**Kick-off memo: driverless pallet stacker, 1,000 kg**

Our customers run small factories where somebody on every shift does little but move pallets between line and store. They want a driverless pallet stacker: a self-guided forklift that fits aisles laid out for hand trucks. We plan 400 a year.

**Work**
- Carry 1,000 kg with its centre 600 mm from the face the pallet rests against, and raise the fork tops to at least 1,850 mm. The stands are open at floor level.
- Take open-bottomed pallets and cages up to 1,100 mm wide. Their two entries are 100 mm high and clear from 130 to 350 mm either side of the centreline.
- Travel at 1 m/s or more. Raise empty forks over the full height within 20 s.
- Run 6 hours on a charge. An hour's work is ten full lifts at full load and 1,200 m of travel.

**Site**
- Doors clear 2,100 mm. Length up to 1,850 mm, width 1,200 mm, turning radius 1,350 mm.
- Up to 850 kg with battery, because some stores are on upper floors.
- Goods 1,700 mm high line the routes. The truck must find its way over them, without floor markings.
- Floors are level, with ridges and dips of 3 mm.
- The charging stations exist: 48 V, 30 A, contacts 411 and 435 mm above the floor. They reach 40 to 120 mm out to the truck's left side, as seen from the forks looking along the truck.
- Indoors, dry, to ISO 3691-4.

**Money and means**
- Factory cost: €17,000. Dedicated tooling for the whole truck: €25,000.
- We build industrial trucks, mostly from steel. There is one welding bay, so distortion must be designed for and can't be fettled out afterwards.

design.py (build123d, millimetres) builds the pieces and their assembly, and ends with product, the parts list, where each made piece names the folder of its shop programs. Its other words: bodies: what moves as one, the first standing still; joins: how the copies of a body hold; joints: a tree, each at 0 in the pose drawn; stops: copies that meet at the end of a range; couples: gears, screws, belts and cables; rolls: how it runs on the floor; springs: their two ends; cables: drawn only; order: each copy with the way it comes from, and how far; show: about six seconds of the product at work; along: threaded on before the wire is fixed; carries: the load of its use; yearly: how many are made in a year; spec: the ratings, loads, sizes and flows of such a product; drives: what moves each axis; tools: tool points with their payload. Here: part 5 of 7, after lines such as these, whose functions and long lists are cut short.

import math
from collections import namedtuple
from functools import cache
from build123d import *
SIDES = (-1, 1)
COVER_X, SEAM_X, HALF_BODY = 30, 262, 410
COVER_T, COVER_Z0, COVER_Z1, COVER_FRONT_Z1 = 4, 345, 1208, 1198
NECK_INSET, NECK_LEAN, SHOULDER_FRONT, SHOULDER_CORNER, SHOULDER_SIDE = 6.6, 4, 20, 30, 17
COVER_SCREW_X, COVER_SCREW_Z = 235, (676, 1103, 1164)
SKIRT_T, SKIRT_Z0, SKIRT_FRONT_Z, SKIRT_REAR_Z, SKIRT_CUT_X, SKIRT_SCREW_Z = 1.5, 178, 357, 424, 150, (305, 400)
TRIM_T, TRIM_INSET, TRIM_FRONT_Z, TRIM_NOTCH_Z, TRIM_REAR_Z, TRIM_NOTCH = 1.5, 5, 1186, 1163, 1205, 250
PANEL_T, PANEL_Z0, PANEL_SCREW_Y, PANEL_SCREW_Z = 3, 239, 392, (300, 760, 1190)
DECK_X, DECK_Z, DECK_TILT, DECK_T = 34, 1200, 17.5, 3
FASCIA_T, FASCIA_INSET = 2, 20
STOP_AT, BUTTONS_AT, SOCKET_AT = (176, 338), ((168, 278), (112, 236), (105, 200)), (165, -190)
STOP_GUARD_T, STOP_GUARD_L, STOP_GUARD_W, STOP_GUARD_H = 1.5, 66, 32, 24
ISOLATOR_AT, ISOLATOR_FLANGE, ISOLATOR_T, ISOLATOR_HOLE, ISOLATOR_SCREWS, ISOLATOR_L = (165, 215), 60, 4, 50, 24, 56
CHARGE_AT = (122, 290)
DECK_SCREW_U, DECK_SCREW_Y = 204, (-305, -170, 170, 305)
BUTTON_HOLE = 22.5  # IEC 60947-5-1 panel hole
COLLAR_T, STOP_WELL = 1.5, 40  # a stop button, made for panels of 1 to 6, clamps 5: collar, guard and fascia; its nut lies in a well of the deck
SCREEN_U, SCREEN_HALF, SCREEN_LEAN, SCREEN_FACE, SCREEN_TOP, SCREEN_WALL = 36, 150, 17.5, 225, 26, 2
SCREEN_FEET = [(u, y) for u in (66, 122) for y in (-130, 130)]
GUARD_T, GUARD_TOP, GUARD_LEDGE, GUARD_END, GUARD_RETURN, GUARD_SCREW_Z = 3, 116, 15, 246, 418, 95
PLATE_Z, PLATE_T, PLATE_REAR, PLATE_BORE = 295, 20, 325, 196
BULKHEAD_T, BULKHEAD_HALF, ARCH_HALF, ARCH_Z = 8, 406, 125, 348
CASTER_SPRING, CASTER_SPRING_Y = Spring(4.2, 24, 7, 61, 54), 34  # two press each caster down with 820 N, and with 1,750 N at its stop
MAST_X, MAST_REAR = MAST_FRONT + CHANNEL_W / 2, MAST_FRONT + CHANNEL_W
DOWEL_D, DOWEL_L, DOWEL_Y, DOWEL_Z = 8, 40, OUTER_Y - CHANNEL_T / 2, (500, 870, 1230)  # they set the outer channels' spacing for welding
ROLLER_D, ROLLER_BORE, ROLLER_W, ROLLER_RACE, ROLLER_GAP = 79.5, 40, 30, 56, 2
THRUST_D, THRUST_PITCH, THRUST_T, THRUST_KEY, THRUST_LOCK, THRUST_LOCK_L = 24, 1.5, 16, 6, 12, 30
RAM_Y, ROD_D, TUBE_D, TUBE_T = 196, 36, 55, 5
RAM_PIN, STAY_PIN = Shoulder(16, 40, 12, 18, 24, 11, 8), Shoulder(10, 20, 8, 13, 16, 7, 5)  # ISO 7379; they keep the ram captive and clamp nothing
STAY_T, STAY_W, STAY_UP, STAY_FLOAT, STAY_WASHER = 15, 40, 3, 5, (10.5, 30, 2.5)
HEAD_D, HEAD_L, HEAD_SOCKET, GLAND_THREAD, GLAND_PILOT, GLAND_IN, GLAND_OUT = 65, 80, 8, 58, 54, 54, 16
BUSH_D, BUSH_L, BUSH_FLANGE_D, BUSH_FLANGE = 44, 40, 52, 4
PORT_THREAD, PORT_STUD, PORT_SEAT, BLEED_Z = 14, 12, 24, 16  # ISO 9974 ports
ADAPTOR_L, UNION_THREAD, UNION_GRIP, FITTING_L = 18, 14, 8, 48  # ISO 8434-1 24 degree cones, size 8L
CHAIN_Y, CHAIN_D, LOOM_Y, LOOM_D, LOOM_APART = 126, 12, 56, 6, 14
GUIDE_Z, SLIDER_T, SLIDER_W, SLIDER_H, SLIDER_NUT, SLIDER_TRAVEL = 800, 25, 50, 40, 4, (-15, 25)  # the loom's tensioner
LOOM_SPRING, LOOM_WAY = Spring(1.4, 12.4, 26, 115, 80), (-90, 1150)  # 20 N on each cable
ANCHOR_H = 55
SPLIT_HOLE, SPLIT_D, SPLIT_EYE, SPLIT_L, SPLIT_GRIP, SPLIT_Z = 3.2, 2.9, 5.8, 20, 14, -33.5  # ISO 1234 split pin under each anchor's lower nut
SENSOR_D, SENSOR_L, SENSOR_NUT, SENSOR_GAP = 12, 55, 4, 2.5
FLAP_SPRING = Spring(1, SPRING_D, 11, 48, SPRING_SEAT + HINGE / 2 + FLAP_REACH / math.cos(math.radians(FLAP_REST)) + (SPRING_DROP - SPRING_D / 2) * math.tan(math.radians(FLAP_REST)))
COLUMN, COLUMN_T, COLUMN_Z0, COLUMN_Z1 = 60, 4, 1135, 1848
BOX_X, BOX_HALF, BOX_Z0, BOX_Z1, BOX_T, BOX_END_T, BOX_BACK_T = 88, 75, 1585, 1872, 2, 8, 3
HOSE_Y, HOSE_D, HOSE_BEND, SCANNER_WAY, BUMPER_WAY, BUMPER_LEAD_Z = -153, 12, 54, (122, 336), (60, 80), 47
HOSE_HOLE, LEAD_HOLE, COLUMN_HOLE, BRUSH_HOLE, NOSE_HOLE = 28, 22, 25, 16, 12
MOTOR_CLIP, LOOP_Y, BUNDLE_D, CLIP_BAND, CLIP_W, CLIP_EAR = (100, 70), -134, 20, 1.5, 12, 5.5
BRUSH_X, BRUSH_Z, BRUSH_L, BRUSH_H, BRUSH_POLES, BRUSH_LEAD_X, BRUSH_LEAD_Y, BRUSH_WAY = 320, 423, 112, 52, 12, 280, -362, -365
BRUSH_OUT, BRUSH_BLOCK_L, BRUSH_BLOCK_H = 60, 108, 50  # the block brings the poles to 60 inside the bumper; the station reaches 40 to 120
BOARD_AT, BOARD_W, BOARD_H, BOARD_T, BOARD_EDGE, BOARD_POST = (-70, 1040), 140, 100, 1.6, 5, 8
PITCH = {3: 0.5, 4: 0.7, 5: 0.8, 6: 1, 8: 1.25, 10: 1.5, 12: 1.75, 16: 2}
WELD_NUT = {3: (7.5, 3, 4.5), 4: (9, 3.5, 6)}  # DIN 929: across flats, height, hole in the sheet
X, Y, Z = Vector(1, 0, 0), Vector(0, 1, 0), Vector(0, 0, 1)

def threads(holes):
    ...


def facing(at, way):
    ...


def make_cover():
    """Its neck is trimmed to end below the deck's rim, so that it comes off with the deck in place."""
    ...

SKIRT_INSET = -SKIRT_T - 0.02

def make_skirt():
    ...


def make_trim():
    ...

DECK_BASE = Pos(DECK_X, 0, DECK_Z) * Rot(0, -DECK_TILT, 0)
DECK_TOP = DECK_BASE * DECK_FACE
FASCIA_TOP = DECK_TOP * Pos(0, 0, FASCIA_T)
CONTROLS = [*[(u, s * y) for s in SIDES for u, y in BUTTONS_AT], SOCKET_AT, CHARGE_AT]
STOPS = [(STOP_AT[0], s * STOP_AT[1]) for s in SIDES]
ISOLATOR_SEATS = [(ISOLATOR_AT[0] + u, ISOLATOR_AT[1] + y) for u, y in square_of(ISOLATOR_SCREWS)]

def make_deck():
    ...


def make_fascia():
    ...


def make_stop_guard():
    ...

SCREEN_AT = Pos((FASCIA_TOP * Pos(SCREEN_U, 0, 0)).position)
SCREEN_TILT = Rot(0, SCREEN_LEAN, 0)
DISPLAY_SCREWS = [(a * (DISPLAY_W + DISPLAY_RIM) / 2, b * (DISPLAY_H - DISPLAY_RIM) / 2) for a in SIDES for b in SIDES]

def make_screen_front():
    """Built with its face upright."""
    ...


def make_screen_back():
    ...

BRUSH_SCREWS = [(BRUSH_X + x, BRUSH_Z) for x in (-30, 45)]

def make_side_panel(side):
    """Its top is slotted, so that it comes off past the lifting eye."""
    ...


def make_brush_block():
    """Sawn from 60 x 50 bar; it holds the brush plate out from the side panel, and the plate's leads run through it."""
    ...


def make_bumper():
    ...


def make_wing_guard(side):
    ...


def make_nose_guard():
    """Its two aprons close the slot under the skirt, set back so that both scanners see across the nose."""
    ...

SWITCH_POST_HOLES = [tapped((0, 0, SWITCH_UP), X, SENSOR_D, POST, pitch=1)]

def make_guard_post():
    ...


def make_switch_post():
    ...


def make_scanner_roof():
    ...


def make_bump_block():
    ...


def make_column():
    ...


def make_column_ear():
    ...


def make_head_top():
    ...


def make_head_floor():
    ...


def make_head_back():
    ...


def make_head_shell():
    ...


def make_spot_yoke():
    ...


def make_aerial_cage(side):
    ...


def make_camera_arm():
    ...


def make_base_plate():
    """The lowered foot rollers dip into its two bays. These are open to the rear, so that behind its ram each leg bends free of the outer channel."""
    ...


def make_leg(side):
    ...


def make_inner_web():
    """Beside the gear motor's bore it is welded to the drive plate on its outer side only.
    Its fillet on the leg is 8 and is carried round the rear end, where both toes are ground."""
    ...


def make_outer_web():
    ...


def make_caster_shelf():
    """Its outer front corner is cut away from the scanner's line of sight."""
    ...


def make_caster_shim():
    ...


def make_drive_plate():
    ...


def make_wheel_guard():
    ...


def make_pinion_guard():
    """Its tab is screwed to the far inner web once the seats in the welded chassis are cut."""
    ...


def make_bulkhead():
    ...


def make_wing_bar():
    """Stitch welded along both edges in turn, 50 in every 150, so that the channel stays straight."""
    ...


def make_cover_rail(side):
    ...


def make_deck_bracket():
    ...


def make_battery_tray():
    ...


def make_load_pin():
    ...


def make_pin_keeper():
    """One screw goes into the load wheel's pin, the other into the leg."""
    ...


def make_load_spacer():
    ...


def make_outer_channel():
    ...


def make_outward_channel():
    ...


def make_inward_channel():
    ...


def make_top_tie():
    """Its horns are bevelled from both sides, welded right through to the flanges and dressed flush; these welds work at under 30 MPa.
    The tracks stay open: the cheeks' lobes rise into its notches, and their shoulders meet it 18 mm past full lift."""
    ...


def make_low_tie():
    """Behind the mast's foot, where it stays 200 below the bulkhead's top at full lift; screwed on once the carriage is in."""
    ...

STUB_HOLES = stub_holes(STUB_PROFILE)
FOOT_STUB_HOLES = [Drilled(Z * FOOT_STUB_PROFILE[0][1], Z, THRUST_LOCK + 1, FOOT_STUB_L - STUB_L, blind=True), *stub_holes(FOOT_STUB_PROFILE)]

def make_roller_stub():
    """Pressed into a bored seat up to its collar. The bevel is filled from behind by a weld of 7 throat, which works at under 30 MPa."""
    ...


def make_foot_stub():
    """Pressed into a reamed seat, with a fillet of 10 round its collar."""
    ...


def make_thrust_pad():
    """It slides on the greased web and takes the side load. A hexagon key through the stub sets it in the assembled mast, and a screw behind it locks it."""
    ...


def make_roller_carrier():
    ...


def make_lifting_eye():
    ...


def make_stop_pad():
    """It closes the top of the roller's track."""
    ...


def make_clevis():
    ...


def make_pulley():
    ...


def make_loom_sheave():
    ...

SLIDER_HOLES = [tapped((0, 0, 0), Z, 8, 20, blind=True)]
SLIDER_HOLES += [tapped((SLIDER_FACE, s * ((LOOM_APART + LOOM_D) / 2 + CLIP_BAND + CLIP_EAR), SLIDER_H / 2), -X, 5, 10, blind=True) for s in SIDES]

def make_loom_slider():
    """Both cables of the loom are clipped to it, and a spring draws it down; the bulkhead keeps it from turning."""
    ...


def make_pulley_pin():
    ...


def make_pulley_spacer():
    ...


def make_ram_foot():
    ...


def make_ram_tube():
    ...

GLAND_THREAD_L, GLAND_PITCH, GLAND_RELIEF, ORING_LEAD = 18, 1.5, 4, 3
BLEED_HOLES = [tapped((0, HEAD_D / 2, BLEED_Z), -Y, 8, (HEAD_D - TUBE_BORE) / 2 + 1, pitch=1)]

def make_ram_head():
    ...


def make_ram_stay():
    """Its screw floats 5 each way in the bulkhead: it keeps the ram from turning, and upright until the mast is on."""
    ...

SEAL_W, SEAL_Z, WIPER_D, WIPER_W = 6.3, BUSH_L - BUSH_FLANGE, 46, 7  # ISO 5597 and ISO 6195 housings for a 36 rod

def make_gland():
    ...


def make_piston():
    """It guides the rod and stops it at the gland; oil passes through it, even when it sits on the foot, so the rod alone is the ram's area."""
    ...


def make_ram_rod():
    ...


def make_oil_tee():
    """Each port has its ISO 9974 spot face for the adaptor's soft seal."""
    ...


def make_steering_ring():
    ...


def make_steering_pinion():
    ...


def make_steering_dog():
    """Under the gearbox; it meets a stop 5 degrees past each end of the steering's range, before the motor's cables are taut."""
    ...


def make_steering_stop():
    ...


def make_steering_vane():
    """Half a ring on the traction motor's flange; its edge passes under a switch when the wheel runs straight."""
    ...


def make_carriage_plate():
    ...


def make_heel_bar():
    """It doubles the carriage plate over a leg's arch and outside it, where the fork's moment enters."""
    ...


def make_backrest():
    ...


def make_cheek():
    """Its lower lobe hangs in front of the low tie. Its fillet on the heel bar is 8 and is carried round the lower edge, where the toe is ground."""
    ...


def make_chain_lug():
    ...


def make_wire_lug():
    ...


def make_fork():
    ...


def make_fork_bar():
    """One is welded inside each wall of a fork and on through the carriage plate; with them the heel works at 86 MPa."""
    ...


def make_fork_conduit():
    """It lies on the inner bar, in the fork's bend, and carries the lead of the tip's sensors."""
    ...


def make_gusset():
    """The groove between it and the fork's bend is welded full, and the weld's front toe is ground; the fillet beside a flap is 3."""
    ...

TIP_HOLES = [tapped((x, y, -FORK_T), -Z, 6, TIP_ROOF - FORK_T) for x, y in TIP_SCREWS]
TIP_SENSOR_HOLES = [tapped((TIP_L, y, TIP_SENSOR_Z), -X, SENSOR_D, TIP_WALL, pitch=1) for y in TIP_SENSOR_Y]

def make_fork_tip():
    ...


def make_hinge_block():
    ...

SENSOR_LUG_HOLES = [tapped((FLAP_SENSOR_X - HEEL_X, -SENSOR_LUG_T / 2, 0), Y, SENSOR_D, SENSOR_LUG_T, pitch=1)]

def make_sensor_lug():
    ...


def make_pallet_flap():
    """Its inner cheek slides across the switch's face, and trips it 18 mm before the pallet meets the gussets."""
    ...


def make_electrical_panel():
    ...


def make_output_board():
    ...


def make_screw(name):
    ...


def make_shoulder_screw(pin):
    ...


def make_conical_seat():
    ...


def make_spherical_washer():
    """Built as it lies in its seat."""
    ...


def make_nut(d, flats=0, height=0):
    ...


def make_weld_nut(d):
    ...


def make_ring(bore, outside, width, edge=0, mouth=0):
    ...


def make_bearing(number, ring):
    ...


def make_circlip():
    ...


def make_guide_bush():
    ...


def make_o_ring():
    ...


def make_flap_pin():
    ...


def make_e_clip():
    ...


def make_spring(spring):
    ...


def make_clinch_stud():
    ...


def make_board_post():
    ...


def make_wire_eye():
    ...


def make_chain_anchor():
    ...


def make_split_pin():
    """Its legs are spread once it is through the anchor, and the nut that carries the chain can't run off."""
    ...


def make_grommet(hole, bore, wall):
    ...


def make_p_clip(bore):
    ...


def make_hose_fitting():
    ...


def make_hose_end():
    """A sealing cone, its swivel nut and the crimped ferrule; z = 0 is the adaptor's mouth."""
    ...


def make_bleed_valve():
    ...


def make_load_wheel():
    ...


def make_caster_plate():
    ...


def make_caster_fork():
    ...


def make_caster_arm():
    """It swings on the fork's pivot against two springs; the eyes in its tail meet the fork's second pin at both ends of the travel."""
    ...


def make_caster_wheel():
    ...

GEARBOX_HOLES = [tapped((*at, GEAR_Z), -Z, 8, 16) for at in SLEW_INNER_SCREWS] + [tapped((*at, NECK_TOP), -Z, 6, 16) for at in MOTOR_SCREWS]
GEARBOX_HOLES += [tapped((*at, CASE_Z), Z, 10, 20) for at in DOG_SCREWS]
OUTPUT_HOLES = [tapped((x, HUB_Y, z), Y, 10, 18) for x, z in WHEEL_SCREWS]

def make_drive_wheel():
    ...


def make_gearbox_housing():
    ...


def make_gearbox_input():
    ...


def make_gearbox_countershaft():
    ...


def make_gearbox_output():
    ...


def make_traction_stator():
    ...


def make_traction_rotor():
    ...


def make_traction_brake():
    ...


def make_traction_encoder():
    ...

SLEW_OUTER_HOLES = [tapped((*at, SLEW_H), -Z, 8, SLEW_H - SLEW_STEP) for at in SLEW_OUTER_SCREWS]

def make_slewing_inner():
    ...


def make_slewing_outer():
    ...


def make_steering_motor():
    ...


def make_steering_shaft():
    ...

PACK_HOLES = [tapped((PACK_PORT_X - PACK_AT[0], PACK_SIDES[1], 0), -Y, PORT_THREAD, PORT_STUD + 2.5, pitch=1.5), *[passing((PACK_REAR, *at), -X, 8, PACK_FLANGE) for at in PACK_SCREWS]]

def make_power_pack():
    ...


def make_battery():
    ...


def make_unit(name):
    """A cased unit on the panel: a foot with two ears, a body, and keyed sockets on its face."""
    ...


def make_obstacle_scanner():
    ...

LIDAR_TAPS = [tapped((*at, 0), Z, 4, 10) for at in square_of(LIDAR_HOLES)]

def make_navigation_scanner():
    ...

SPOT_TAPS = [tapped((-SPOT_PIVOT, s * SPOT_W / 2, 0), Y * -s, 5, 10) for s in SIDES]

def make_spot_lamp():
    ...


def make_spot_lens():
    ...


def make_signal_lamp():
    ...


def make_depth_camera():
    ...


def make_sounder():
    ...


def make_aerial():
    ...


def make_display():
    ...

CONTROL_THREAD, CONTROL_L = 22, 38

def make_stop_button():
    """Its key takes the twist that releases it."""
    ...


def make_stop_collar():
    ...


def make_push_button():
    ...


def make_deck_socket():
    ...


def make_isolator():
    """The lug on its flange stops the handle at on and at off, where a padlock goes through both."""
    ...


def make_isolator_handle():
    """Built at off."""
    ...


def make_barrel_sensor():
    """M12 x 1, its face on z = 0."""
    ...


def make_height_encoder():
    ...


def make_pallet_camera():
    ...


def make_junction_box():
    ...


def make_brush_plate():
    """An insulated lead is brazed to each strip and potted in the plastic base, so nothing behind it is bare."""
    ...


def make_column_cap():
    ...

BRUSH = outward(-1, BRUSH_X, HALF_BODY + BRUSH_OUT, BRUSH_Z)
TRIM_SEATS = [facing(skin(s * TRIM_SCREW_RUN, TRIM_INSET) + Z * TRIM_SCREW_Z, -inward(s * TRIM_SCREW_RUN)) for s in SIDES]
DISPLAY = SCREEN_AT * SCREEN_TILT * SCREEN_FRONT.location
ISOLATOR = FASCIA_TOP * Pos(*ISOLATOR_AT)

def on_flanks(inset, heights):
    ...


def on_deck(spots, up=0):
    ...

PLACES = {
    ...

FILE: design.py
    "Side panel screw": [facing((MAST_REAR + PANEL_T, s * PANEL_SCREW_Y, z), X) for s in SIDES for z in PANEL_SCREW_Z],
    "Brush plate": [BRUSH],
    "Brush screw": [BRUSH * Pos(x - BRUSH_X, 0, 3) for x, _ in BRUSH_SCREWS],
    "Brush block": [BRUSH * Pos(0, 0, -BRUSH_OUT)],
    "Brush block screw": [facing((x, PANEL_T - HALF_BODY, z), Y) for x, z in BRUSH_SCREWS],
    "Skirt": [Pos()],
    "Cover": [Pos()],
    "Skirt screw": on_flanks(SKIRT_INSET, SKIRT_SCREW_Z),
    "Cover screw": on_flanks(0, COVER_SCREW_Z),
    "Trim": [Pos()],
    "Trim screw": TRIM_SEATS,
    "Trim nut": [at * Pos(0, 0, TRIM_INSET - NECK_INSET - COVER_T) * Rot(180, 0, 0) for at in TRIM_SEATS],
    "Deck": [DECK_BASE],
    "Fascia": [DECK_TOP],
    "Deck screw": [FASCIA_TOP * Pos(DECK_SCREW_U, y) for y in DECK_SCREW_Y],
    "Screen front": [SCREEN_AT * SCREEN_TILT],
    "Screen back": [SCREEN_AT],
    "Housing nut": [FASCIA_TOP * Pos(*at, SCREEN_WALL) for at in SCREEN_FEET],
    "Housing screw": [DECK_TOP * facing((*at, -DECK_T), -Z) for at in SCREEN_FEET],
    "Display": [DISPLAY],
    "Display nut": [DISPLAY * facing((*at, -SCREEN_WALL), -Z) for at in DISPLAY_SCREWS],
    "Display screw": [DISPLAY * Pos(*at, 2) for at in DISPLAY_SCREWS],
    "Stop guard": on_deck([STOP_AT]),
    "Stop collar": on_deck([STOP_AT], STOP_GUARD_T),
    "Stop button": on_deck([STOP_AT], STOP_GUARD_T + COLLAR_T),
    "Lit button": on_deck(BUTTONS_AT[1:]),
    "Reset button": on_deck(BUTTONS_AT[:1]),
    "Pendant socket": [FASCIA_TOP * Pos(*SOCKET_AT)],
    "Charge socket": [FASCIA_TOP * Pos(*CHARGE_AT)],
    "Control nut": [DECK_TOP * facing((*at, -DECK_T), -Z) for at in CONTROLS] + [DECK_TOP * facing((*at, 0), -Z) for at in STOPS],
    "Isolator": [ISOLATOR],
    "Isolator handle": [ISOLATOR * Rot(0, 0, -90)],
    "Isolator screw": [FASCIA_TOP * Pos(*at, ISOLATOR_T) for at in ISOLATOR_SEATS],
    "Isolator nut": [DECK_TOP * facing((*at, -DECK_T), -Z) for at in ISOLATOR_SEATS],
}

if __name__ == "__main__":
    assembly = Compound(children=[
        *[at * make_base_plate() for at in PLACES["Base plate"]],  # Base plate
        *[at * make_leg(-1) for at in PLACES["Near leg"]],  # Near leg
        *[at * make_leg(1) for at in PLACES["Far leg"]],  # Far leg
        *[at * make_guard_post() for at in PLACES["Guard post"]],  # Guard post
        *[at * make_outer_channel() for at in PLACES["Outer channel"]],  # Outer channel
        *[at * make_inner_web() for at in PLACES["Inner web"]],  # Inner web
        *[at * make_outer_web() for at in PLACES["Outer web"]],  # Outer web
        *[at * make_caster_shelf() for at in PLACES["Caster shelf"]],  # Caster shelf
        *[at * make_steering_stop() for at in PLACES["Steering stop"]],  # Steering stop
        *[at * make_drive_plate() for at in PLACES["Drive plate"]],  # Drive plate
        *[at * make_pinion_guard() for at in PLACES["Pinion guard"]],  # Pinion guard
        *[at * make_screw("ISO7380 M5x12") for at in PLACES["Pinion guard screw"]],  # Pinion guard screw
        *[at * make_bulkhead() for at in PLACES["Bulkhead"]],  # Bulkhead
        *[at * make_wing_bar() for at in PLACES["Wing bar"]],  # Wing bar
        *[at * make_ring(0, DOWEL_D, DOWEL_L, edge=0.8) for at in PLACES["Mast dowel"]],  # Mast dowel
        *[at * make_cover_rail(-1) for at in PLACES["Near cover rail"]],  # Near cover rail
        *[at * make_cover_rail(1) for at in PLACES["Far cover rail"]],  # Far cover rail
        *[at * make_deck_bracket() for at in PLACES["Deck bracket"]],  # Deck bracket
        *[at * make_battery_tray() for at in PLACES["Battery tray"]],  # Battery tray
        *[at * make_guard_post() for at in PLACES["Clip post"]],  # Clip post
        *[at * make_switch_post() for at in PLACES["Switch post"]],  # Switch post
        *[at * make_hinge_block() for at in PLACES["Tensioner guide"]],  # Tensioner guide
        *[at * make_load_wheel() for at in PLACES["Load wheel"]],  # Load wheel
        *[at * make_bearing("6204", "inner") for at in PLACES["Load bearing inner"]],  # Load bearing inner
        *[at * make_bearing("6204", "outer") for at in PLACES["Load bearing outer"]],  # Load bearing outer
        *[at * make_load_spacer() for at in PLACES["Load spacer"]],  # Load spacer
        *[at * make_load_pin() for at in PLACES["Load pin"]],  # Load pin
        *[at * make_screw("ISO4026 M8x16") for at in PLACES["Load pin lock"]],  # Load pin lock
        *[at * make_pin_keeper() for at in PLACES["Pin keeper"]],  # Pin keeper
        *[at * make_screw("ISO7380 M5x12") for at in PLACES["Keeper screw"]],  # Keeper screw
        *[at * make_caster_plate() for at in PLACES["Caster plate"]],  # Caster plate
        *[at * make_caster_fork() for at in PLACES["Caster fork"]],  # Caster fork
        *[at * make_caster_arm() for at in PLACES["Caster arm"]],  # Caster arm
        *[at * make_caster_wheel() for at in PLACES["Caster wheel"]],  # Caster wheel
        *[at * make_spring(CASTER_SPRING) for at in PLACES["Caster spring"]],  # Caster spring
        *[at * make_caster_shim() for at in PLACES["Caster shim"]],  # Caster shim
        *[at * make_screw("ISO4762 M8x25") for at in PLACES["Caster screw"]],  # Caster screw
        *[at * make_gearbox_housing() for at in PLACES["Gearbox housing"]],  # Gearbox housing
        *[at * make_gearbox_input() for at in PLACES["Gearbox input"]],  # Gearbox input
        *[at * make_gearbox_countershaft() for at in PLACES["Gearbox countershaft"]],  # Gearbox countershaft
        *[at * make_gearbox_output() for at in PLACES["Gearbox output"]],  # Gearbox output
        *[at * make_drive_wheel() for at in PLACES["Drive wheel"]],  # Drive wheel
        *[at * make_screw("ISO4762 M10x30") for at in PLACES["Wheel screw"]],  # Wheel screw
        *[at * make_steering_ring() for at in PLACES["Steering ring"]],  # Steering ring
        *[at * make_slewing_inner() for at in PLACES["Slewing inner ring"]],  # Slewing inner ring
        *[at * make_slewing_outer() for at in PLACES["Slewing outer ring"]],  # Slewing outer ring
        *[at * make_screw("ISO4762 M8x65") for at in PLACES["Inner ring screw"]],  # Inner ring screw
        *[at * make_screw("ISO4762 M8x35") for at in PLACES["Outer ring screw"]],  # Outer ring screw
        *[at * make_traction_stator() for at in PLACES["Traction stator"]],  # Traction stator
        *[at * make_traction_rotor() for at in PLACES["Traction rotor"]],  # Traction rotor
        *[at * make_traction_brake() for at in PLACES["Traction brake"]],  # Traction brake
        *[at * make_traction_encoder() for at in PLACES["Traction encoder"]],  # Traction encoder
        *[at * make_screw("ISO4762 M6x25") for at in PLACES["Motor screw"]],  # Motor screw
        *[at * make_steering_vane() for at in PLACES["Steering vane"]],  # Steering vane
        *[at * make_barrel_sensor() for at in PLACES["Straight switch"]],  # Straight switch
        *[at * make_steering_dog() for at in PLACES["Steering dog"]],  # Steering dog
        *[at * make_screw("ISO4762 M10x30") for at in PLACES["Dog screw"]],  # Dog screw
        *[at * make_steering_motor() for at in PLACES["Steering motor"]],  # Steering motor
        *[at * make_steering_shaft() for at in PLACES["Steering shaft"]],  # Steering shaft
        *[at * make_steering_pinion() for at in PLACES["Steering pinion"]],  # Steering pinion
        *[at * make_screw("ISO4026 M6x6") for at in PLACES["Pinion lock"]],  # Pinion lock
        *[at * make_screw("ISO4762 M6x20") for at in PLACES["Gearhead screw"]],  # Gearhead screw
        *[at * make_wheel_guard() for at in PLACES["Wheel guard"]],  # Wheel guard
        *[at * make_screw("ISO7380 M6x12") for at in PLACES["Wheel guard screw"]],  # Wheel guard screw
        *[at * make_grommet(HOSE_HOLE, HOSE_D + 2, PLATE_T) for at in PLACES["Hose grommet"]],  # Hose grommet
        *[at * make_power_pack() for at in PLACES["Power pack"]],  # Power pack
        *[at * make_screw("ISO4762 M8x16") for at in PLACES["Pack screw"]],  # Pack screw
        *[at * make_oil_tee() for at in PLACES["Oil tee"]],  # Oil tee
        *[at * make_screw("ISO4762 M6x45") for at in PLACES["Tee screw"]],  # Tee screw
        *[at * make_hose_fitting() for at in PLACES["Hose fitting"]],  # Hose fitting
        *[at * make_hose_fitting() for at in PLACES["Burst valve"]],  # Burst valve
        *[at * make_hose_end() for at in PLACES["Hose end"]],  # Hose end
        *[at * make_conical_seat() for at in PLACES["Conical seat"]],  # Conical seat
        *[at * make_spherical_washer() for at in PLACES["Spherical washer"]],  # Spherical washer
        *[at * make_ram_foot() for at in PLACES["Ram foot"]],  # Ram foot
        *[at * make_ram_tube() for at in PLACES["Ram tube"]],  # Ram tube
        *[at * make_ram_head() for at in PLACES["Ram head"]],  # Ram head
        *[at * make_ram_stay() for at in PLACES["Ram stay"]],  # Ram stay
        *[at * make_shoulder_screw(STAY_PIN) for at in PLACES["Stay screw"]],  # Stay screw
        *[at * make_ring(*STAY_WASHER) for at in PLACES["Stay washer"]],  # Stay washer
        *[at * make_bleed_valve() for at in PLACES["Bleed valve"]],  # Bleed valve
        *[at * make_gland() for at in PLACES["Gland"]],  # Gland
        *[at * make_o_ring() for at in PLACES["Gland O-ring"]],  # Gland O-ring
        *[at * make_ring(ROD_D - 1, BUSH_D + 0.4, SEAL_W - 0.5, edge=0.5) for at in PLACES["Rod seal"]],  # Rod seal
        *[at * make_guide_bush() for at in PLACES["Guide bush"]],  # Guide bush
        *[at * make_ring(ROD_D - 0.6, WIPER_D + 0.2, WIPER_W, edge=0.5) for at in PLACES["Wiper"]],  # Wiper
        *[at * make_ram_rod() for at in PLACES["Ram rod"]],  # Ram rod
        *[at * make_piston() for at in PLACES["Piston"]],  # Piston
        *[at * make_screw("ISO4762 M12x50") for at in PLACES["Piston screw"]],  # Piston screw
        *[at * make_shoulder_screw(RAM_PIN) for at in PLACES["Ram foot screw"]],  # Ram foot screw
        *[at * make_shoulder_screw(RAM_PIN) for at in PLACES["Rod screw"]],  # Rod screw
        *[at * make_inward_channel() for at in PLACES["Inward channel"]],  # Inward channel
        *[at * make_outward_channel() for at in PLACES["Outward channel"]],  # Outward channel
        *[at * make_top_tie() for at in PLACES["Top tie"]],  # Top tie
        *[at * make_low_tie() for at in PLACES["Low tie"]],  # Low tie
        *[at * make_screw("ISO10642 M10x25") for at in PLACES["Tie screw"]],  # Tie screw
        *[at * make_foot_stub() for at in PLACES["Foot stub"]],  # Foot stub
        *[at * make_roller_stub() for at in PLACES["Roller stub"]],  # Roller stub
        *[at * make_ring(ROLLER_BORE, ROLLER_RACE, ROLLER_W - 2, mouth=1) for at in PLACES["Roller inner ring"]],  # Roller inner ring
        *[at * make_ring(ROLLER_RACE + 0.1, ROLLER_D, ROLLER_W, edge=1) for at in PLACES["Roller"]],  # Roller
        *[at * make_thrust_pad() for at in PLACES["Thrust pad"]],  # Thrust pad
        *[at * make_screw("ISO4026 M12x30") for at in PLACES["Thrust lock"]],  # Thrust lock
        *[at * make_roller_carrier() for at in PLACES["Roller carrier"]],  # Roller carrier
        *[at * make_lifting_eye() for at in PLACES["Lifting eye"]],  # Lifting eye
        *[at * make_screw("ISO10642 M10x30") for at in PLACES["Carrier screw"]],  # Carrier screw
        *[at * make_stop_pad() for at in PLACES["Stop pad"]],  # Stop pad
        *[at * make_screw("ISO4762 M8x20") for at in PLACES["Pad screw"]],  # Pad screw
        *[at * make_clevis() for at in PLACES["Clevis"]],  # Clevis
        *[at * make_screw("ISO10642 M8x50") for at in PLACES["Clevis screw"]],  # Clevis screw
        *[at * make_pulley() for at in PLACES["Pulley"]],  # Pulley
        *[at * make_loom_sheave() for at in PLACES["Loom sheave"]],  # Loom sheave
        *[at * make_bearing("6205", "inner") for at in PLACES["Pulley bearing inner"]],  # Pulley bearing inner
        *[at * make_bearing("6205", "outer") for at in PLACES["Pulley bearing outer"]],  # Pulley bearing outer
        *[at * make_pulley_spacer() for at in PLACES["Pulley spacer"]],  # Pulley spacer
        *[at * make_pulley_pin() for at in PLACES["Pulley pin"]],  # Pulley pin
        *[at * make_circlip() for at in PLACES["Circlip"]],  # Circlip
        *[at * make_chain_anchor() for at in PLACES["Chain anchor"]],  # Chain anchor
        *[at * make_nut(12) for at in PLACES["Anchor nut"]],  # Anchor nut
        *[at * make_split_pin() for at in PLACES["Anchor split pin"]],  # Anchor split pin
        *[at * make_height_encoder() for at in PLACES["Height encoder"]],  # Height encoder
        *[at * make_screw("ISO7380 M5x12") for at in PLACES["Encoder screw"]],  # Encoder screw
        *[at * make_wire_eye() for at in PLACES["Wire eye"]],  # Wire eye
        *[at * make_barrel_sensor() for at in PLACES["Mast switch"]],  # Mast switch
        *[at * make_loom_slider() for at in PLACES["Loom slider"]],  # Loom slider
        *[at * make_screw("ISO4762 M8x160") for at in PLACES["Tensioner rod"]],  # Tensioner rod
        *[at * make_nut(8, 13, SLIDER_NUT) for at in PLACES["Tensioner nut"]],  # Tensioner nut
        *[at * make_spring(LOOM_SPRING) for at in PLACES["Tensioner spring"]],  # Tensioner spring
        *[at * make_screw("ISO4762 M8x10") for at in PLACES["Tensioner stop"]],  # Tensioner stop
        *[at * make_carriage_plate() for at in PLACES["Carriage plate"]],  # Carriage plate
        *[at * make_heel_bar() for at in PLACES["Heel bar"]],  # Heel bar
        *[at * make_backrest() for at in PLACES["Backrest"]],  # Backrest
        *[at * make_cheek() for at in PLACES["Cheek"]],  # Cheek
        *[at * make_chain_lug() for at in PLACES["Chain lug"]],  # Chain lug

        *[at * make_wire_lug() for at in PLACES["Wire lug"]],  # Wire lug
        *[at * make_fork() for at in PLACES["Fork"]],  # Fork
        *[at * make_fork_bar() for at in PLACES["Fork bar"]],  # Fork bar
        *[at * make_fork_conduit() for at in PLACES["Fork conduit"]],  # Fork conduit
        *[at * make_gusset() for at in PLACES["Gusset"]],  # Gusset
        *[at * make_fork_tip() for at in PLACES["Fork tip"]],  # Fork tip
        *[at * make_screw("ISO10642 M6x20") for at in PLACES["Tip screw"]],  # Tip screw
        *[at * make_barrel_sensor() for at in PLACES["Tip sensor"]],  # Tip sensor
        *[at * make_hinge_block() for at in PLACES["Hinge block"]],  # Hinge block
        *[at * make_sensor_lug() for at in PLACES["Sensor lug"]],  # Sensor lug
        *[at * make_pallet_flap() for at in PLACES["Pallet flap"]],  # Pallet flap
        *[at * make_clinch_stud() for at in PLACES["Flap stud"]],  # Flap stud
        *[at * make_flap_pin() for at in PLACES["Flap pin"]],  # Flap pin
        *[at * make_e_clip() for at in PLACES["Flap clip"]],  # Flap clip
        *[at * make_spring(FLAP_SPRING) for at in PLACES["Flap spring"]],  # Flap spring
        *[at * make_nut(SENSOR_D, 17, SENSOR_NUT) for at in PLACES["Sensor nut"]],  # Sensor nut
        *[at * make_barrel_sensor() for at in PLACES["Flap switch"]],  # Flap switch
        *[at * make_pallet_camera() for at in PLACES["Pallet camera"]],  # Pallet camera
        *[at * make_junction_box() for at in PLACES["Junction box"]],  # Junction box
        *[at * make_screw("ISO7380 M5x12") for at in PLACES["Carriage screw"]],  # Carriage screw
        *[at * make_grommet(LEAD_HOLE, 8, PLATE_T) for at in PLACES["Cable grommet"]],  # Cable grommet
        *[at * make_grommet(BRUSH_HOLE, 12, BULKHEAD_T) for at in PLACES["Brush grommet"]],  # Brush grommet
        *[at * make_grommet(NOSE_HOLE, 6, PANEL_T) for at in PLACES["Panel grommet"]],  # Panel grommet
        *[at * make_grommet(NOSE_HOLE, 6, GUARD_T) for at in PLACES["Nose grommet"]],  # Nose grommet
        *[at * make_grommet(COLUMN_HOLE, 20, COLUMN_T) for at in PLACES["Column grommet"]],  # Column grommet
        *[at * make_grommet(LEAD_HOLE, 17, BOX_END_T) for at in PLACES["Head grommet"]],  # Head grommet
        *[at * make_grommet(LEAD_HOLE, 17, BOX_T) for at in PLACES["Spot grommet"]],  # Spot grommet
        *[at * make_grommet(BUTTON_HOLE, 17, DECK_T + FASCIA_T + SCREEN_WALL) for at in PLACES["Deck grommet"]],  # Deck grommet
        *[at * make_grommet(LEAD_HOLE, 2 * LOOM_D + 1, BULKHEAD_T) for at in PLACES["Loom grommet"]],  # Loom grommet
        *[at * make_p_clip(LOOM_D) for at in PLACES["Loom clip"]],  # Loom clip
        *[at * make_p_clip(BUNDLE_D) for at in PLACES["Bundle clip"]],  # Bundle clip
        *[at * make_screw("ISO7380 M5x10") for at in PLACES["Clip screw"]],  # Clip screw
        *[at * make_battery() for at in PLACES["Battery"]],  # Battery
        *[at * make_screw("ISO4762 M6x10") for at in PLACES["Battery screw"]],  # Battery screw
        *[at * make_electrical_panel() for at in PLACES["Electrical panel"]],  # Electrical panel
        *[at * make_screw("ISO7380 M6x12") for at in PLACES["Panel screw"]],  # Panel screw
        *[at * make_unit("Charge contactor") for at in PLACES["Charge contactor"]],  # Charge contactor
        *[at * make_unit("Main contactor") for at in PLACES["Main contactor"]],  # Main contactor
        *[at * make_unit("Fuse holder") for at in PLACES["Fuse holder"]],  # Fuse holder
        *[at * make_unit("Precharge unit") for at in PLACES["Precharge unit"]],  # Precharge unit
        *[at * make_unit("Distribution block") for at in PLACES["Distribution block"]],  # Distribution block
        *[at * make_unit("Converter") for at in PLACES["Converter"]],  # Converter
        *[at * make_unit("Safety controller") for at in PLACES["Safety controller"]],  # Safety controller
        *[at * make_unit("Navigation computer") for at in PLACES["Navigation computer"]],  # Navigation computer
        *[at * make_unit("Network client") for at in PLACES["Network client"]],  # Network client
        *[at * make_unit("Pump controller") for at in PLACES["Pump controller"]],  # Pump controller
        *[at * make_unit("Steering drive") for at in PLACES["Steering drive"]],  # Steering drive
        *[at * make_unit("Traction drive") for at in PLACES["Traction drive"]],  # Traction drive
        *[at * make_screw("ISO7380 M4x8") for at in PLACES["Unit screw"]],  # Unit screw
        *[at * make_board_post() for at in PLACES["Board post"]],  # Board post
        *[at * make_output_board() for at in PLACES["Output board"]],  # Output board
        *[at * make_screw("ISO7380 M3x6") for at in PLACES["Board screw"]],  # Board screw
        *[at * make_column() for at in PLACES["Column"]],  # Column
        *[at * make_column_ear() for at in PLACES["Column ear"]],  # Column ear
        *[at * make_screw("ISO4762 M8x16") for at in PLACES["Column screw"]],  # Column screw
        *[at * make_column_cap() for at in PLACES["Column cap"]],  # Column cap
        *[at * make_head_back() for at in PLACES["Head back"]],  # Head back
        *[at * make_head_floor() for at in PLACES["Head floor"]],  # Head floor
        *[at * make_head_top() for at in PLACES["Head top"]],  # Head top
        *[at * make_head_shell() for at in PLACES["Head shell"]],  # Head shell
        *[at * make_screw("ISO7380 M4x10") for at in PLACES["Shell screw"]],  # Shell screw
        *[at * make_screw("ISO7380 M4x8") for at in PLACES["Face screw"]],  # Face screw
        *[at * make_nut(4) for at in PLACES["Face nut"]],  # Face nut
        *[at * make_navigation_scanner() for at in PLACES["Navigation scanner"]],  # Navigation scanner
        *[at * make_screw("ISO4762 M4x16") for at in PLACES["Navigation screw"]],  # Navigation screw
        *[at * make_spot_yoke() for at in PLACES["Spot yoke"]],  # Spot yoke
        *[at * make_screw("ISO7380 M5x10") for at in PLACES["Yoke screw"]],  # Yoke screw
        *[at * make_nut(5) for at in PLACES["Yoke nut"]],  # Yoke nut
        *[at * make_spot_lamp() for at in PLACES["Spot lamp"]],  # Spot lamp
        *[at * make_spot_lens() for at in PLACES["Spot lens"]],  # Spot lens
        *[at * make_screw("ISO7380 M5x10") for at in PLACES["Spot screw"]],  # Spot screw
        *[at * make_signal_lamp() for at in PLACES["Signal lamp"]],  # Signal lamp
        *[at * make_aerial_cage(-1) for at in PLACES["Near aerial cage"]],  # Near aerial cage
        *[at * make_aerial_cage(1) for at in PLACES["Far aerial cage"]],  # Far aerial cage
        *[at * make_aerial() for at in PLACES["Aerial"]],  # Aerial
        *[at * make_nut(12, 18, 6) for at in PLACES["Aerial nut"]],  # Aerial nut
        *[at * make_camera_arm() for at in PLACES["Camera arm"]],  # Camera arm
        *[at * make_screw("ISO7380 M5x10") for at in PLACES["Arm screw"]],  # Arm screw
        *[at * make_depth_camera() for at in PLACES["Depth camera"]],  # Depth camera
        *[at * make_sounder() for at in PLACES["Sounder"]],  # Sounder
        *[at * make_screw("ISO7380 M4x10") for at in PLACES["Camera screw"]],  # Camera screw
        *[at * make_bumper() for at in PLACES["Bumper"]],  # Bumper
        *[at * make_screw("ISO10642 M5x20") for at in PLACES["Bumper screw"]],  # Bumper screw
        *[at * make_wing_guard(-1) for at in PLACES["Near floor guard"]],  # Near floor guard
        *[at * make_wing_guard(1) for at in PLACES["Far floor guard"]],  # Far floor guard
        *[at * make_nose_guard() for at in PLACES["Nose guard"]],  # Nose guard
        *[at * make_screw("ISO7380 M5x12") for at in PLACES["Guard screw"]],  # Guard screw
        *[at * make_scanner_roof() for at in PLACES["Scanner roof"]],  # Scanner roof
        *[at * make_obstacle_scanner() for at in PLACES["Obstacle scanner"]],  # Obstacle scanner
        *[at * make_screw("ISO7380 M4x12") for at in PLACES["Scanner screw"]],  # Scanner screw
        *[at * make_screw("ISO7380 M6x12") for at in PLACES["Roof screw"]],  # Roof screw
        *[at * make_bump_block() for at in PLACES["Bump block"]],  # Bump block
        *[at * make_screw("ISO4017 M16x65") for at in PLACES["Block bolt"]],  # Block bolt
        *[at * make_side_panel(-1) for at in PLACES["Near side panel"]],  # Near side panel
        *[at * make_side_panel(1) for at in PLACES["Far side panel"]],  # Far side panel
        *[at * make_screw("ISO7380 M5x10") for at in PLACES["Side panel screw"]],  # Side panel screw
        *[at * make_brush_plate() for at in PLACES["Brush plate"]],  # Brush plate
        *[at * make_screw("ISO7380 M4x10") for at in PLACES["Brush screw"]],  # Brush screw
        *[at * make_brush_block() for at in PLACES["Brush block"]],  # Brush block
        *[at * make_screw("ISO7380 M4x10") for at in PLACES["Brush block screw"]],  # Brush block screw
        *[at * make_skirt() for at in PLACES["Skirt"]],  # Skirt
        *[at * make_cover() for at in PLACES["Cover"]],  # Cover
        *[at * make_screw("ISO7380 M5x12") for at in PLACES["Skirt screw"]],  # Skirt screw
        *[at * make_screw("ISO7380 M5x10") for at in PLACES["Cover screw"]],  # Cover screw
        *[at * make_trim() for at in PLACES["Trim"]],  # Trim
        *[at * make_screw("ISO7380 M4x10") for at in PLACES["Trim screw"]],  # Trim screw
        *[at * make_nut(4) for at in PLACES["Trim nut"]],  # Trim nut
        *[at * make_deck() for at in PLACES["Deck"]],  # Deck
        *[at * make_fascia() for at in PLACES["Fascia"]],  # Fascia
        *[at * make_screw("ISO7380 M5x16") for at in PLACES["Deck screw"]],  # Deck screw
        *[at * make_screen_front() for at in PLACES["Screen front"]],  # Screen front
        *[at * make_screen_back() for at in PLACES["Screen back"]],  # Screen back
        *[at * make_weld_nut(4) for at in PLACES["Housing nut"]],  # Housing nut
        *[at * make_screw("ISO7380 M4x12") for at in PLACES["Housing screw"]],  # Housing screw
        *[at * make_display() for at in PLACES["Display"]],  # Display
        *[at * make_weld_nut(3) for at in PLACES["Display nut"]],  # Display nut
        *[at * make_screw("ISO7380 M3x8") for at in PLACES["Display screw"]],  # Display screw
        *[at * make_stop_guard() for at in PLACES["Stop guard"]],  # Stop guard
        *[at * make_stop_collar() for at in PLACES["Stop collar"]],  # Stop collar
        *[at * make_stop_button() for at in PLACES["Stop button"]],  # Stop button
        *[at * make_push_button() for at in PLACES["Lit button"]],  # Lit button
        *[at * make_push_button() for at in PLACES["Reset button"]],  # Reset button
        *[at * make_deck_socket() for at in PLACES["Pendant socket"]],  # Pendant socket
        *[at * make_deck_socket() for at in PLACES["Charge socket"]],  # Charge socket
        *[at * make_nut(CONTROL_THREAD, 27, 5) for at in PLACES["Control nut"]],  # Control nut
        *[at * make_isolator() for at in PLACES["Isolator"]],  # Isolator
        *[at * make_isolator_handle() for at in PLACES["Isolator handle"]],  # Isolator handle
        *[at * make_screw("ISO7380 M4x16") for at in PLACES["Isolator screw"]],  # Isolator screw
        *[at * make_nut(4) for at in PLACES["Isolator nut"]],  # Isolator nut
    ])


# ---------------------------------------------------------------- pieces

STEEL, MILD, SHEET, C45, FREE_CUTTING = "structural steel S355", "mild steel S235", "steel DC01", "steel C45", "free-cutting steel 11SMnPb30"
BLACK, DARK = "#23262a paint", "#2e3036 paint"
CASTER = "swing-arm swivel caster 100 x 40, polyurethane, 400 kg, without springs"
GEARBOX = "upright helical and bevel wheel gearbox 27:1, oil filled, with taper roller bearings and lip seals"
SLEWING = "sealed four-point slewing bearing 140 x 240 x 32"
TRACTION_MOTOR = "servo motor 48 V 1.25 kW, 4 N m at 3000 rpm, with spring-applied brake of 7 N m and safety encoder"
STEERING_MOTOR = "servo gear motor 48 V 400 W, 1.27 N m, with planetary gearhead 32:1 and multi-turn absolute safety encoder"
ROLLER = "sealed mast roller bearing 40 x 79.5 x 30"
BALL_SEAT = "hardened spherical washer with conical seat DIN 6319 C 17 and D 19, greased"
PROXIMITY = "inductive proximity switch M12 x 1, 24 V, range 4 mm"
SPOT = "blue LED spot lamp 24 V 8 W"
BATTERY_SWITCH = "two-pole battery isolator switch 48 V 150 A, with detents and lockable handle"
SENSOR_THREAD, CONTROL_STUD = (SENSOR_D, 1, 0, 8 - SENSOR_L), (CONTROL_THREAD, 1, 0, -16)


def made(folder, material=STEEL, finish=BLACK):
    return {"folder": folder, "material": material, "finish": finish}


def thread(male, d, pitch, z0, z1):
    return {"male": male, "d": d, "pitch": pitch, "from": [0, 0, z0], "to": [0, 0, z1]}


def bought(name, finish, grams, holes=(), stud=None):
    return {"bought": name, "finish": finish, "grams": grams, "threads": threads(holes) + ([thread(True, *stud)] if stud else [])}


def rubber(name, grams):
    return {**bought(name, "black rubber", grams), "material": "rubber NBR"}


def adaptor(name, grams):
    return {**bought(name, "zinc steel", grams), "threads": [thread(True, PORT_THREAD, 1.5, 0, -PORT_STUD), thread(True, UNION_THREAD, 1.5, 8, ADAPTOR_L)]}


def shoulder_screw(pin, grams):
    return bought(f"shoulder screw ISO 7379 {pin.d} x {pin.length}, thread M{pin.thread}", "blackened steel", grams, stud=(pin.thread, PITCH[pin.thread], -pin.length, -pin.length - pin.thread_l))


def weld_nut(d):
    return {**bought(f"weld nut DIN 929 M{d}", DARK, 1), "material": MILD, "threads": [thread(False, d, PITCH[d], -0.6, WELD_NUT[d][1])]}


# Screws into tapped metal go in with thread locker
PIECES = {
    # Chassis
    "Base plate": made("base_plate"),
    "Near leg": made("near_leg"),
    "Far leg": made("far_leg"),
    "Guard post": made("guard_post", MILD),
    "Outer channel": made("outer_channel"),
    "Inner web": made("inner_web"),
    "Outer web": made("outer_web"),
    "Caster shelf": made("caster_shelf"),
    "Steering stop": made("steering_stop"),
    "Drive plate": made("drive_plate"),
    "Pinion guard": made("pinion_guard", MILD),
    "Pinion guard screw": {"bought": "ISO7380 M5x12"},
    "Bulkhead": made("bulkhead"),
    "Wing bar": made("wing_bar"),
    "Mast dowel": {"bought": "ISO2338 8x40"},
    "Near cover rail": made("near_cover_rail", MILD),
    "Far cover rail": made("far_cover_rail", MILD),
    "Deck bracket": made("deck_bracket"),
    "Battery tray": made("battery_tray", MILD),
    "Clip post": made("guard_post", MILD),
    "Switch post": {**made("switch_post", MILD), "threads": threads(SWITCH_POST_HOLES)},
    "Tensioner guide": made("hinge_block", MILD),
    # Load wheels and casters
    "Load wheel": bought("polyurethane load roller 80 x 70, bores 47", "#26282b plastic", 900),
    "Load bearing inner": {"bought": "BEARING 6204"},
    "Load bearing outer": {"bought": "BEARING 6204"},
    "Load spacer": made("load_spacer", FREE_CUTTING, "zinc steel"),
    "Load pin": made("load_pin", C45, "zinc steel"),
    "Load pin lock": {"bought": "ISO4026 M8x16"},
    "Pin keeper": made("pin_keeper", MILD, DARK),
    "Keeper screw": {"bought": "ISO7380 M5x12"},
    "Caster plate": bought(CASTER, "zinc steel", 650),
    "Caster fork": bought(CASTER, "zinc steel", 650),
    "Caster arm": bought(CASTER, "zinc steel", 300),
    "Caster wheel": bought(CASTER, "#26282b plastic", 700),
    "Caster spring": made("caster_spring", "spring steel", "zinc steel"),
    "Caster shim": made("caster_shim", "galvanised steel DX51D", "zinc steel"),
    "Caster screw": {"bought": "ISO4762 M8x25"},
    # Drive unit and steering
    "Gearbox housing": bought(GEARBOX, "dark grey paint", 13500, GEARBOX_HOLES),
    "Gearbox input": bought(GEARBOX, "steel", 400),
    "Gearbox countershaft": bought(GEARBOX, "steel", 800),
    "Gearbox output": bought(GEARBOX, "steel", 2400, OUTPUT_HOLES),
    "Drive wheel": bought("polyurethane drive wheel 210 x 70 on an iron rim", "#26282b plastic", 5200),
    "Wheel screw": {"bought": "ISO4762 M10x30"},
    "Steering ring": made("steering_ring", C45, "blackened steel"),
    "Slewing inner ring": bought(SLEWING, "steel", 2900),
    "Slewing outer ring": bought(SLEWING, "steel", 3600, SLEW_OUTER_HOLES),
    "Inner ring screw": {"bought": "ISO4762 M8x65"},
    "Outer ring screw": {"bought": "ISO4762 M8x35"},
    "Traction stator": bought(TRACTION_MOTOR, "black paint", 4300),
    "Traction rotor": bought(TRACTION_MOTOR, "steel", 1700),
    "Traction brake": bought(TRACTION_MOTOR, "zinc steel", 1200),
    "Traction encoder": bought(TRACTION_MOTOR, "black plastic", 250),
    "Motor screw": {"bought": "ISO4762 M6x25"},
    "Steering vane": made("steering_vane", MILD, "zinc steel"),
    "Straight switch": bought(PROXIMITY, "chrome", 25, stud=SENSOR_THREAD),
    "Steering dog": made("steering_dog"),
    "Dog screw": {"bought": "ISO4762 M10x30"},
    "Steering motor": bought(STEERING_MOTOR, "black paint", 4600),
    "Steering shaft": bought(STEERING_MOTOR, "steel", 450),
    "Steering pinion": made("steering_pinion", C45, "blackened steel"),
    "Pinion lock": {"bought": "ISO4026 M6x6"},
    "Gearhead screw": {"bought": "ISO4762 M6x20"},
    "Wheel guard": made("wheel_guard", MILD),
    "Wheel guard screw": {"bought": "ISO7380 M6x12"},
    # Hydraulics
    "Hose grommet": rubber("push-in grommet 28 x 14 x 20", 14),
    "Power pack": bought("hydraulic power pack 48 V 2 kW, 8.3 L/min, 5 L tank filled from the top, with 150 bar relief, check and proportional lowering valve", "dark grey paint", 19500, PACK_HOLES),
    "Pack screw": {"bought": "ISO4762 M8x16"},
    "Oil tee": made("oil_tee", FREE_CUTTING, "zinc steel"),
    "Tee screw": {"bought": "ISO4762 M6x45"},
    "Hose fitting": adaptor("stud adaptor M14 x 1.5 to 8L, with soft seal", 35),
    "Burst valve": adaptor("hose burst valve in a stud adaptor M14 x 1.5 to 8L, with soft seal", 45),
    "Hose end": {**bought("crimped hose end DKOL 8L for DN6 hose, with swivel nut", "zinc steel", 40), "threads": [thread(False, UNION_THREAD, 1.5, -UNION_GRIP, 0)]},
    "Conical seat": bought(BALL_SEAT, "blackened steel", 17),
    "Spherical washer": bought(BALL_SEAT, "blackened steel", 13),
    "Ram foot": made("ram_foot"),
    "Ram tube": made("ram_tube"),
    "Ram head": {**made("ram_head"), "threads": [thread(False, GLAND_THREAD, GLAND_PITCH, HEAD_L, HEAD_L - GLAND_THREAD_L), *threads(BLEED_HOLES)]},
    "Ram stay": made("ram_stay"),
    "Stay screw": shoulder_screw(STAY_PIN, 26),
    "Stay washer": bought("large washer ISO 7093 M10", "zinc steel", 12),
    "Bleed valve": bought("bleed valve with taper thread M8 x 1", "zinc steel", 8, stud=(8, 1, 0, -8)),
    "Gland": {**made("gland", FREE_CUTTING, "blackened steel"), "threads": [thread(True, GLAND_THREAD, GLAND_PITCH, GLAND_IN - GLAND_THREAD_L, GLAND_IN - 3)]},
    "Gland O-ring": {"bought": "ORING 50x2", "material": "rubber NBR"},
    "Rod seal": rubber("rod seal 36 x 44 x 5.8", 3),
    "Guide bush": bought("flanged bronze bush 36 x 44 x 40", "bronze", 195),
    "Wiper": rubber("rod wiper 36 x 46 x 7", 8),
    "Ram rod": made("ram_rod", "hardened shaft steel", "chrome"),
    "Piston": made("piston", "ductile iron", "steel"),
    "Piston screw": {"bought": "ISO4762 M12x50"},
    "Ram foot screw": shoulder_screw(RAM_PIN, 112),
    "Rod screw": shoulder_screw(RAM_PIN, 112),
    # Inner mast, rollers and pulleys
    "Inward channel": made("inward_channel"),
    "Outward channel": made("outward_channel"),
    "Top tie": made("top_tie"),
    "Low tie": made("low_tie"),
    "Tie screw": {"bought": "ISO10642 M10x25"},
    "Foot stub": {**made("foot_stub"), "threads": threads(FOOT_STUB_HOLES)},
    "Roller stub": {**made("roller_stub"), "threads": threads(STUB_HOLES)},
    "Roller inner ring": bought(ROLLER, "steel", 195),
    "Roller": bought(ROLLER, "steel", 400),
    "Thrust pad": {**made("thrust_pad", "phosphor bronze", "bronze"), "threads": [thread(True, THRUST_D, THRUST_PITCH, 0, THRUST_T)]},
    "Thrust lock": {"bought": "ISO4026 M12x30"},
    "Roller carrier": made("roller_carrier"),
    "Lifting eye": made("lifting_eye"),
    "Carrier screw": {"bought": "ISO10642 M10x30"},
    "Stop pad": made("stop_pad", STEEL, DARK),
    "Pad screw": {"bought": "ISO4762 M8x20"},
    "Clevis": made("clevis"),
    "Clevis screw": {"bought": "ISO10642 M8x50"},
    "Pulley": made("pulley", C45, "blackened steel"),
    "Loom sheave": made("loom_sheave", "aluminium 6061-T6", "#23262a aluminium"),
    "Pulley bearing inner": {"bought": "BEARING 6205"},
    "Pulley bearing outer": {"bought": "BEARING 6205"},
    "Pulley spacer": made("pulley_spacer", FREE_CUTTING, "zinc steel"),
    "Pulley pin": made("pulley_pin", C45, "zinc steel"),
    "Circlip": {**bought("circlip DIN 471 25 x 1.2", "blackened steel", 2), "material": "spring steel", "flexible": True},
    "Chain anchor": bought("anchor bolt M12 for leaf chain BL434, cross-drilled", "zinc steel", 130, stud=(12, 1.75, ANCHOR_H - 30, -38)),
    "Anchor nut": {"bought": "ISO4032 M12"},
    "Anchor split pin": {**bought(f"split pin ISO 1234 {SPLIT_HOLE} x {SPLIT_L}", "zinc steel", 1), "material": MILD, "set": True},
    "Height encoder": bought("two-channel safety draw-wire encoder 2.3 m, 24 V", "black plastic", 300),
    "Encoder screw": {"bought": "ISO7380 M5x12"},
    "Wire eye": bought("eye screw M5", "zinc steel", 8, stud=(5, 0.8, 0, -10)),
    "Mast switch": bought(PROXIMITY, "chrome", 25, stud=SENSOR_THREAD),
    "Loom slider": {**made("loom_slider", "aluminium 6061-T6", "aluminium"), "threads": threads(SLIDER_HOLES)},
    "Tensioner rod": {"bought": "ISO4762 M8x160"},
    "Tensioner nut": {"bought": "ISO4035 M8"},
    "Tensioner spring": made("tensioner_spring", "spring steel", "zinc steel"),
    "Tensioner stop": {"bought": "ISO4762 M8x10"},
    # Carriage and forks
    "Carriage plate": made("carriage_plate"),
    "Heel bar": made("heel_bar"),
    "Backrest": made("backrest"),
    "Cheek": made("cheek"),
    "Chain lug": made("chain_lug"),
    "Wire lug": made("wire_lug", MILD),
    "Fork": made("fork"),
    "Fork bar": made("fork_bar"),
    "Fork conduit": made("fork_conduit", MILD),
    "Gusset": made("gusset"),
    "Fork tip": {**made("fork_tip", "aluminium 6061-T6"), "threads": threads(TIP_HOLES + TIP_SENSOR_HOLES)},
    "Tip screw": {"bought": "ISO10642 M6x20"},
    "Tip sensor": bought("photoelectric sensor M12 x 1, 24 V", "chrome", 25, stud=SENSOR_THREAD),
    "Hinge block": made("hinge_block", MILD),
    "Sensor lug": {**made("sensor_lug", MILD), "threads": threads(SENSOR_LUG_HOLES)},
    "Pallet flap": made("pallet_flap", MILD),
    "Flap stud": {"bought": "STUD M4x10"},
    "Flap pin": bought("clevis pin 8 x 54 with groove", "zinc steel", 24),
    "Flap clip": {"bought": "DIN6799 6"},
    "Flap spring": made("flap_spring", "spring steel", "zinc steel"),
    "Sensor nut": {**bought("sensor lock nut M12 x 1", "chrome", 3), "threads": [thread(False, SENSOR_D, 1, 0, SENSOR_NUT)]},
    "Flap switch": bought(PROXIMITY, "chrome", 25, stud=SENSOR_THREAD),
    "Pallet camera": bought("pallet depth camera, Ethernet, 24 V 6 W", "dark grey plastic", 280),
    "Junction box": bought("sensor distribution box, 8 inputs and Ethernet, 24 V", "black plastic", 260),
    "Carriage screw": {"bought": "ISO7380 M5x12"},
    # Supply and electrics
    "Cable grommet": rubber("push-in grommet 22 x 8 x 20", 10),
    "Brush grommet": rubber("push-in grommet 16 x 12 x 8", 2),
    "Panel grommet": rubber("push-in grommet 12 x 6 x 3", 1),
    "Nose grommet": rubber("push-in grommet 12 x 6 x 3", 1),
    "Column grommet": rubber("push-in grommet 25 x 20 x 4", 2),
    "Head grommet": rubber("push-in grommet 22 x 17 x 8", 3),
    "Spot grommet": rubber("push-in grommet 22 x 17 x 2", 2),
    "Deck grommet": rubber("push-in grommet 22.5 x 17 x 7", 3),
    "Loom grommet": rubber("push-in grommet 22 x 13 x 8", 4),
    "Loom clip": bought("rubber-lined P-clip 6 x 12", "zinc steel", 6),
    "Bundle clip": bought("rubber-lined P-clip 20 x 12", "zinc steel", 10),
    "Clip screw": {"bought": "ISO7380 M5x10"},
    "Battery": bought("lithium iron phosphate battery 48 V 44 Ah with management board, protection and thermistors", "#2b4a78 paint", 28000),
    "Battery screw": {"bought": "ISO4762 M6x10"},
    "Electrical panel": made("electrical_panel", "aluminium 5052-H32", "aluminium"),
    "Panel screw": {"bought": "ISO7380 M6x12"},
    "Charge contactor": bought("DC contactor 48 V 50 A, 24 V coil", "black plastic", 250),
    "Main contactor": bought("DC contactor 48 V 150 A, 24 V coil, with mirror contact", "black plastic", 450),
    "Fuse holder": bought("fuse holder with 80 V fuses of 125 A and 40 A", "black plastic", 160),
    "Precharge unit": bought("precharge relay, 24 V coil, with a 22 ohm 50 W resistor", "black plastic", 180),
    "Distribution block": bought("power distribution block 200 A with 80 V fuses of 80, 63, 25, 10 and 5 A", "black plastic", 450),
    "Converter": bought("DC converter 48 V to 24 V 10 A", "aluminium", 330),
    "Safety controller": bought("two-channel safety controller with speed and position monitor, 24 V 8 W", "yellow plastic", 550),
    "Navigation computer": bought("fanless navigation computer, 24 V 30 W", "aluminium", 1500),
    "Network client": bought("Wi-Fi client with Ethernet switch, 24 V 6 W", "dark grey paint", 420),
    "Pump controller": bought("pump motor controller 48 V 100 A with valve output and safe enable", "aluminium", 1200),
    "Steering drive": bought("servo drive 48 V 30 A peak with safe torque off and encoder output", "aluminium", 650),
    "Traction drive": bought("servo drive 48 V 90 A peak with safe torque off, encoder and brake output", "aluminium", 1300),
    "Unit screw": {"bought": "ISO7380 M4x8"},
    "Board post": {**bought("hexagon spacer M3 x 8, male and female", "brass", 2), "threads": [thread(True, 3, 0.5, 0, -5), thread(False, 3, 0.5, BOARD_POST, BOARD_POST - 6)]},
    "Output board": made("output_board", "FR4", "green plastic"),
    "Board screw": {"bought": "ISO7380 M3x6"},
    # Sensor column and head
    "Column": made("column", MILD),
    "Column ear": made("column_ear"),
    "Column screw": {"bought": "ISO4762 M8x16"},
    "Column cap": {**bought("ribbed tube plug 60 x 60 x 4", "black plastic", 18), "material": "LDPE"},
    "Head back": made("head_back", MILD),
    "Head floor": made("head_floor"),
    "Head top": made("head_top"),
    "Head shell": made("head_shell", SHEET),
    "Shell screw": {"bought": "ISO7380 M4x10"},
    "Face screw": {"bought": "ISO7380 M4x8"},
    "Face nut": {"bought": "ISO4032 M4"},
    "Navigation scanner": bought("navigation laser scanner 360 degrees, Ethernet, 24 V 7 W", "#6f8197 plastic", 270, LIDAR_TAPS),
    "Navigation screw": {"bought": "ISO4762 M4x16"},
    "Spot yoke": made("spot_yoke", SHEET),
    "Yoke screw": {"bought": "ISO7380 M5x10"},
    "Yoke nut": {"bought": "ISO4032 M5"},
    "Spot lamp": bought(SPOT, "#141c33 paint", 420, SPOT_TAPS),
    "Spot lens": bought(SPOT, "#3f6cff plastic", 40),
    "Spot screw": {"bought": "ISO7380 M5x10"},
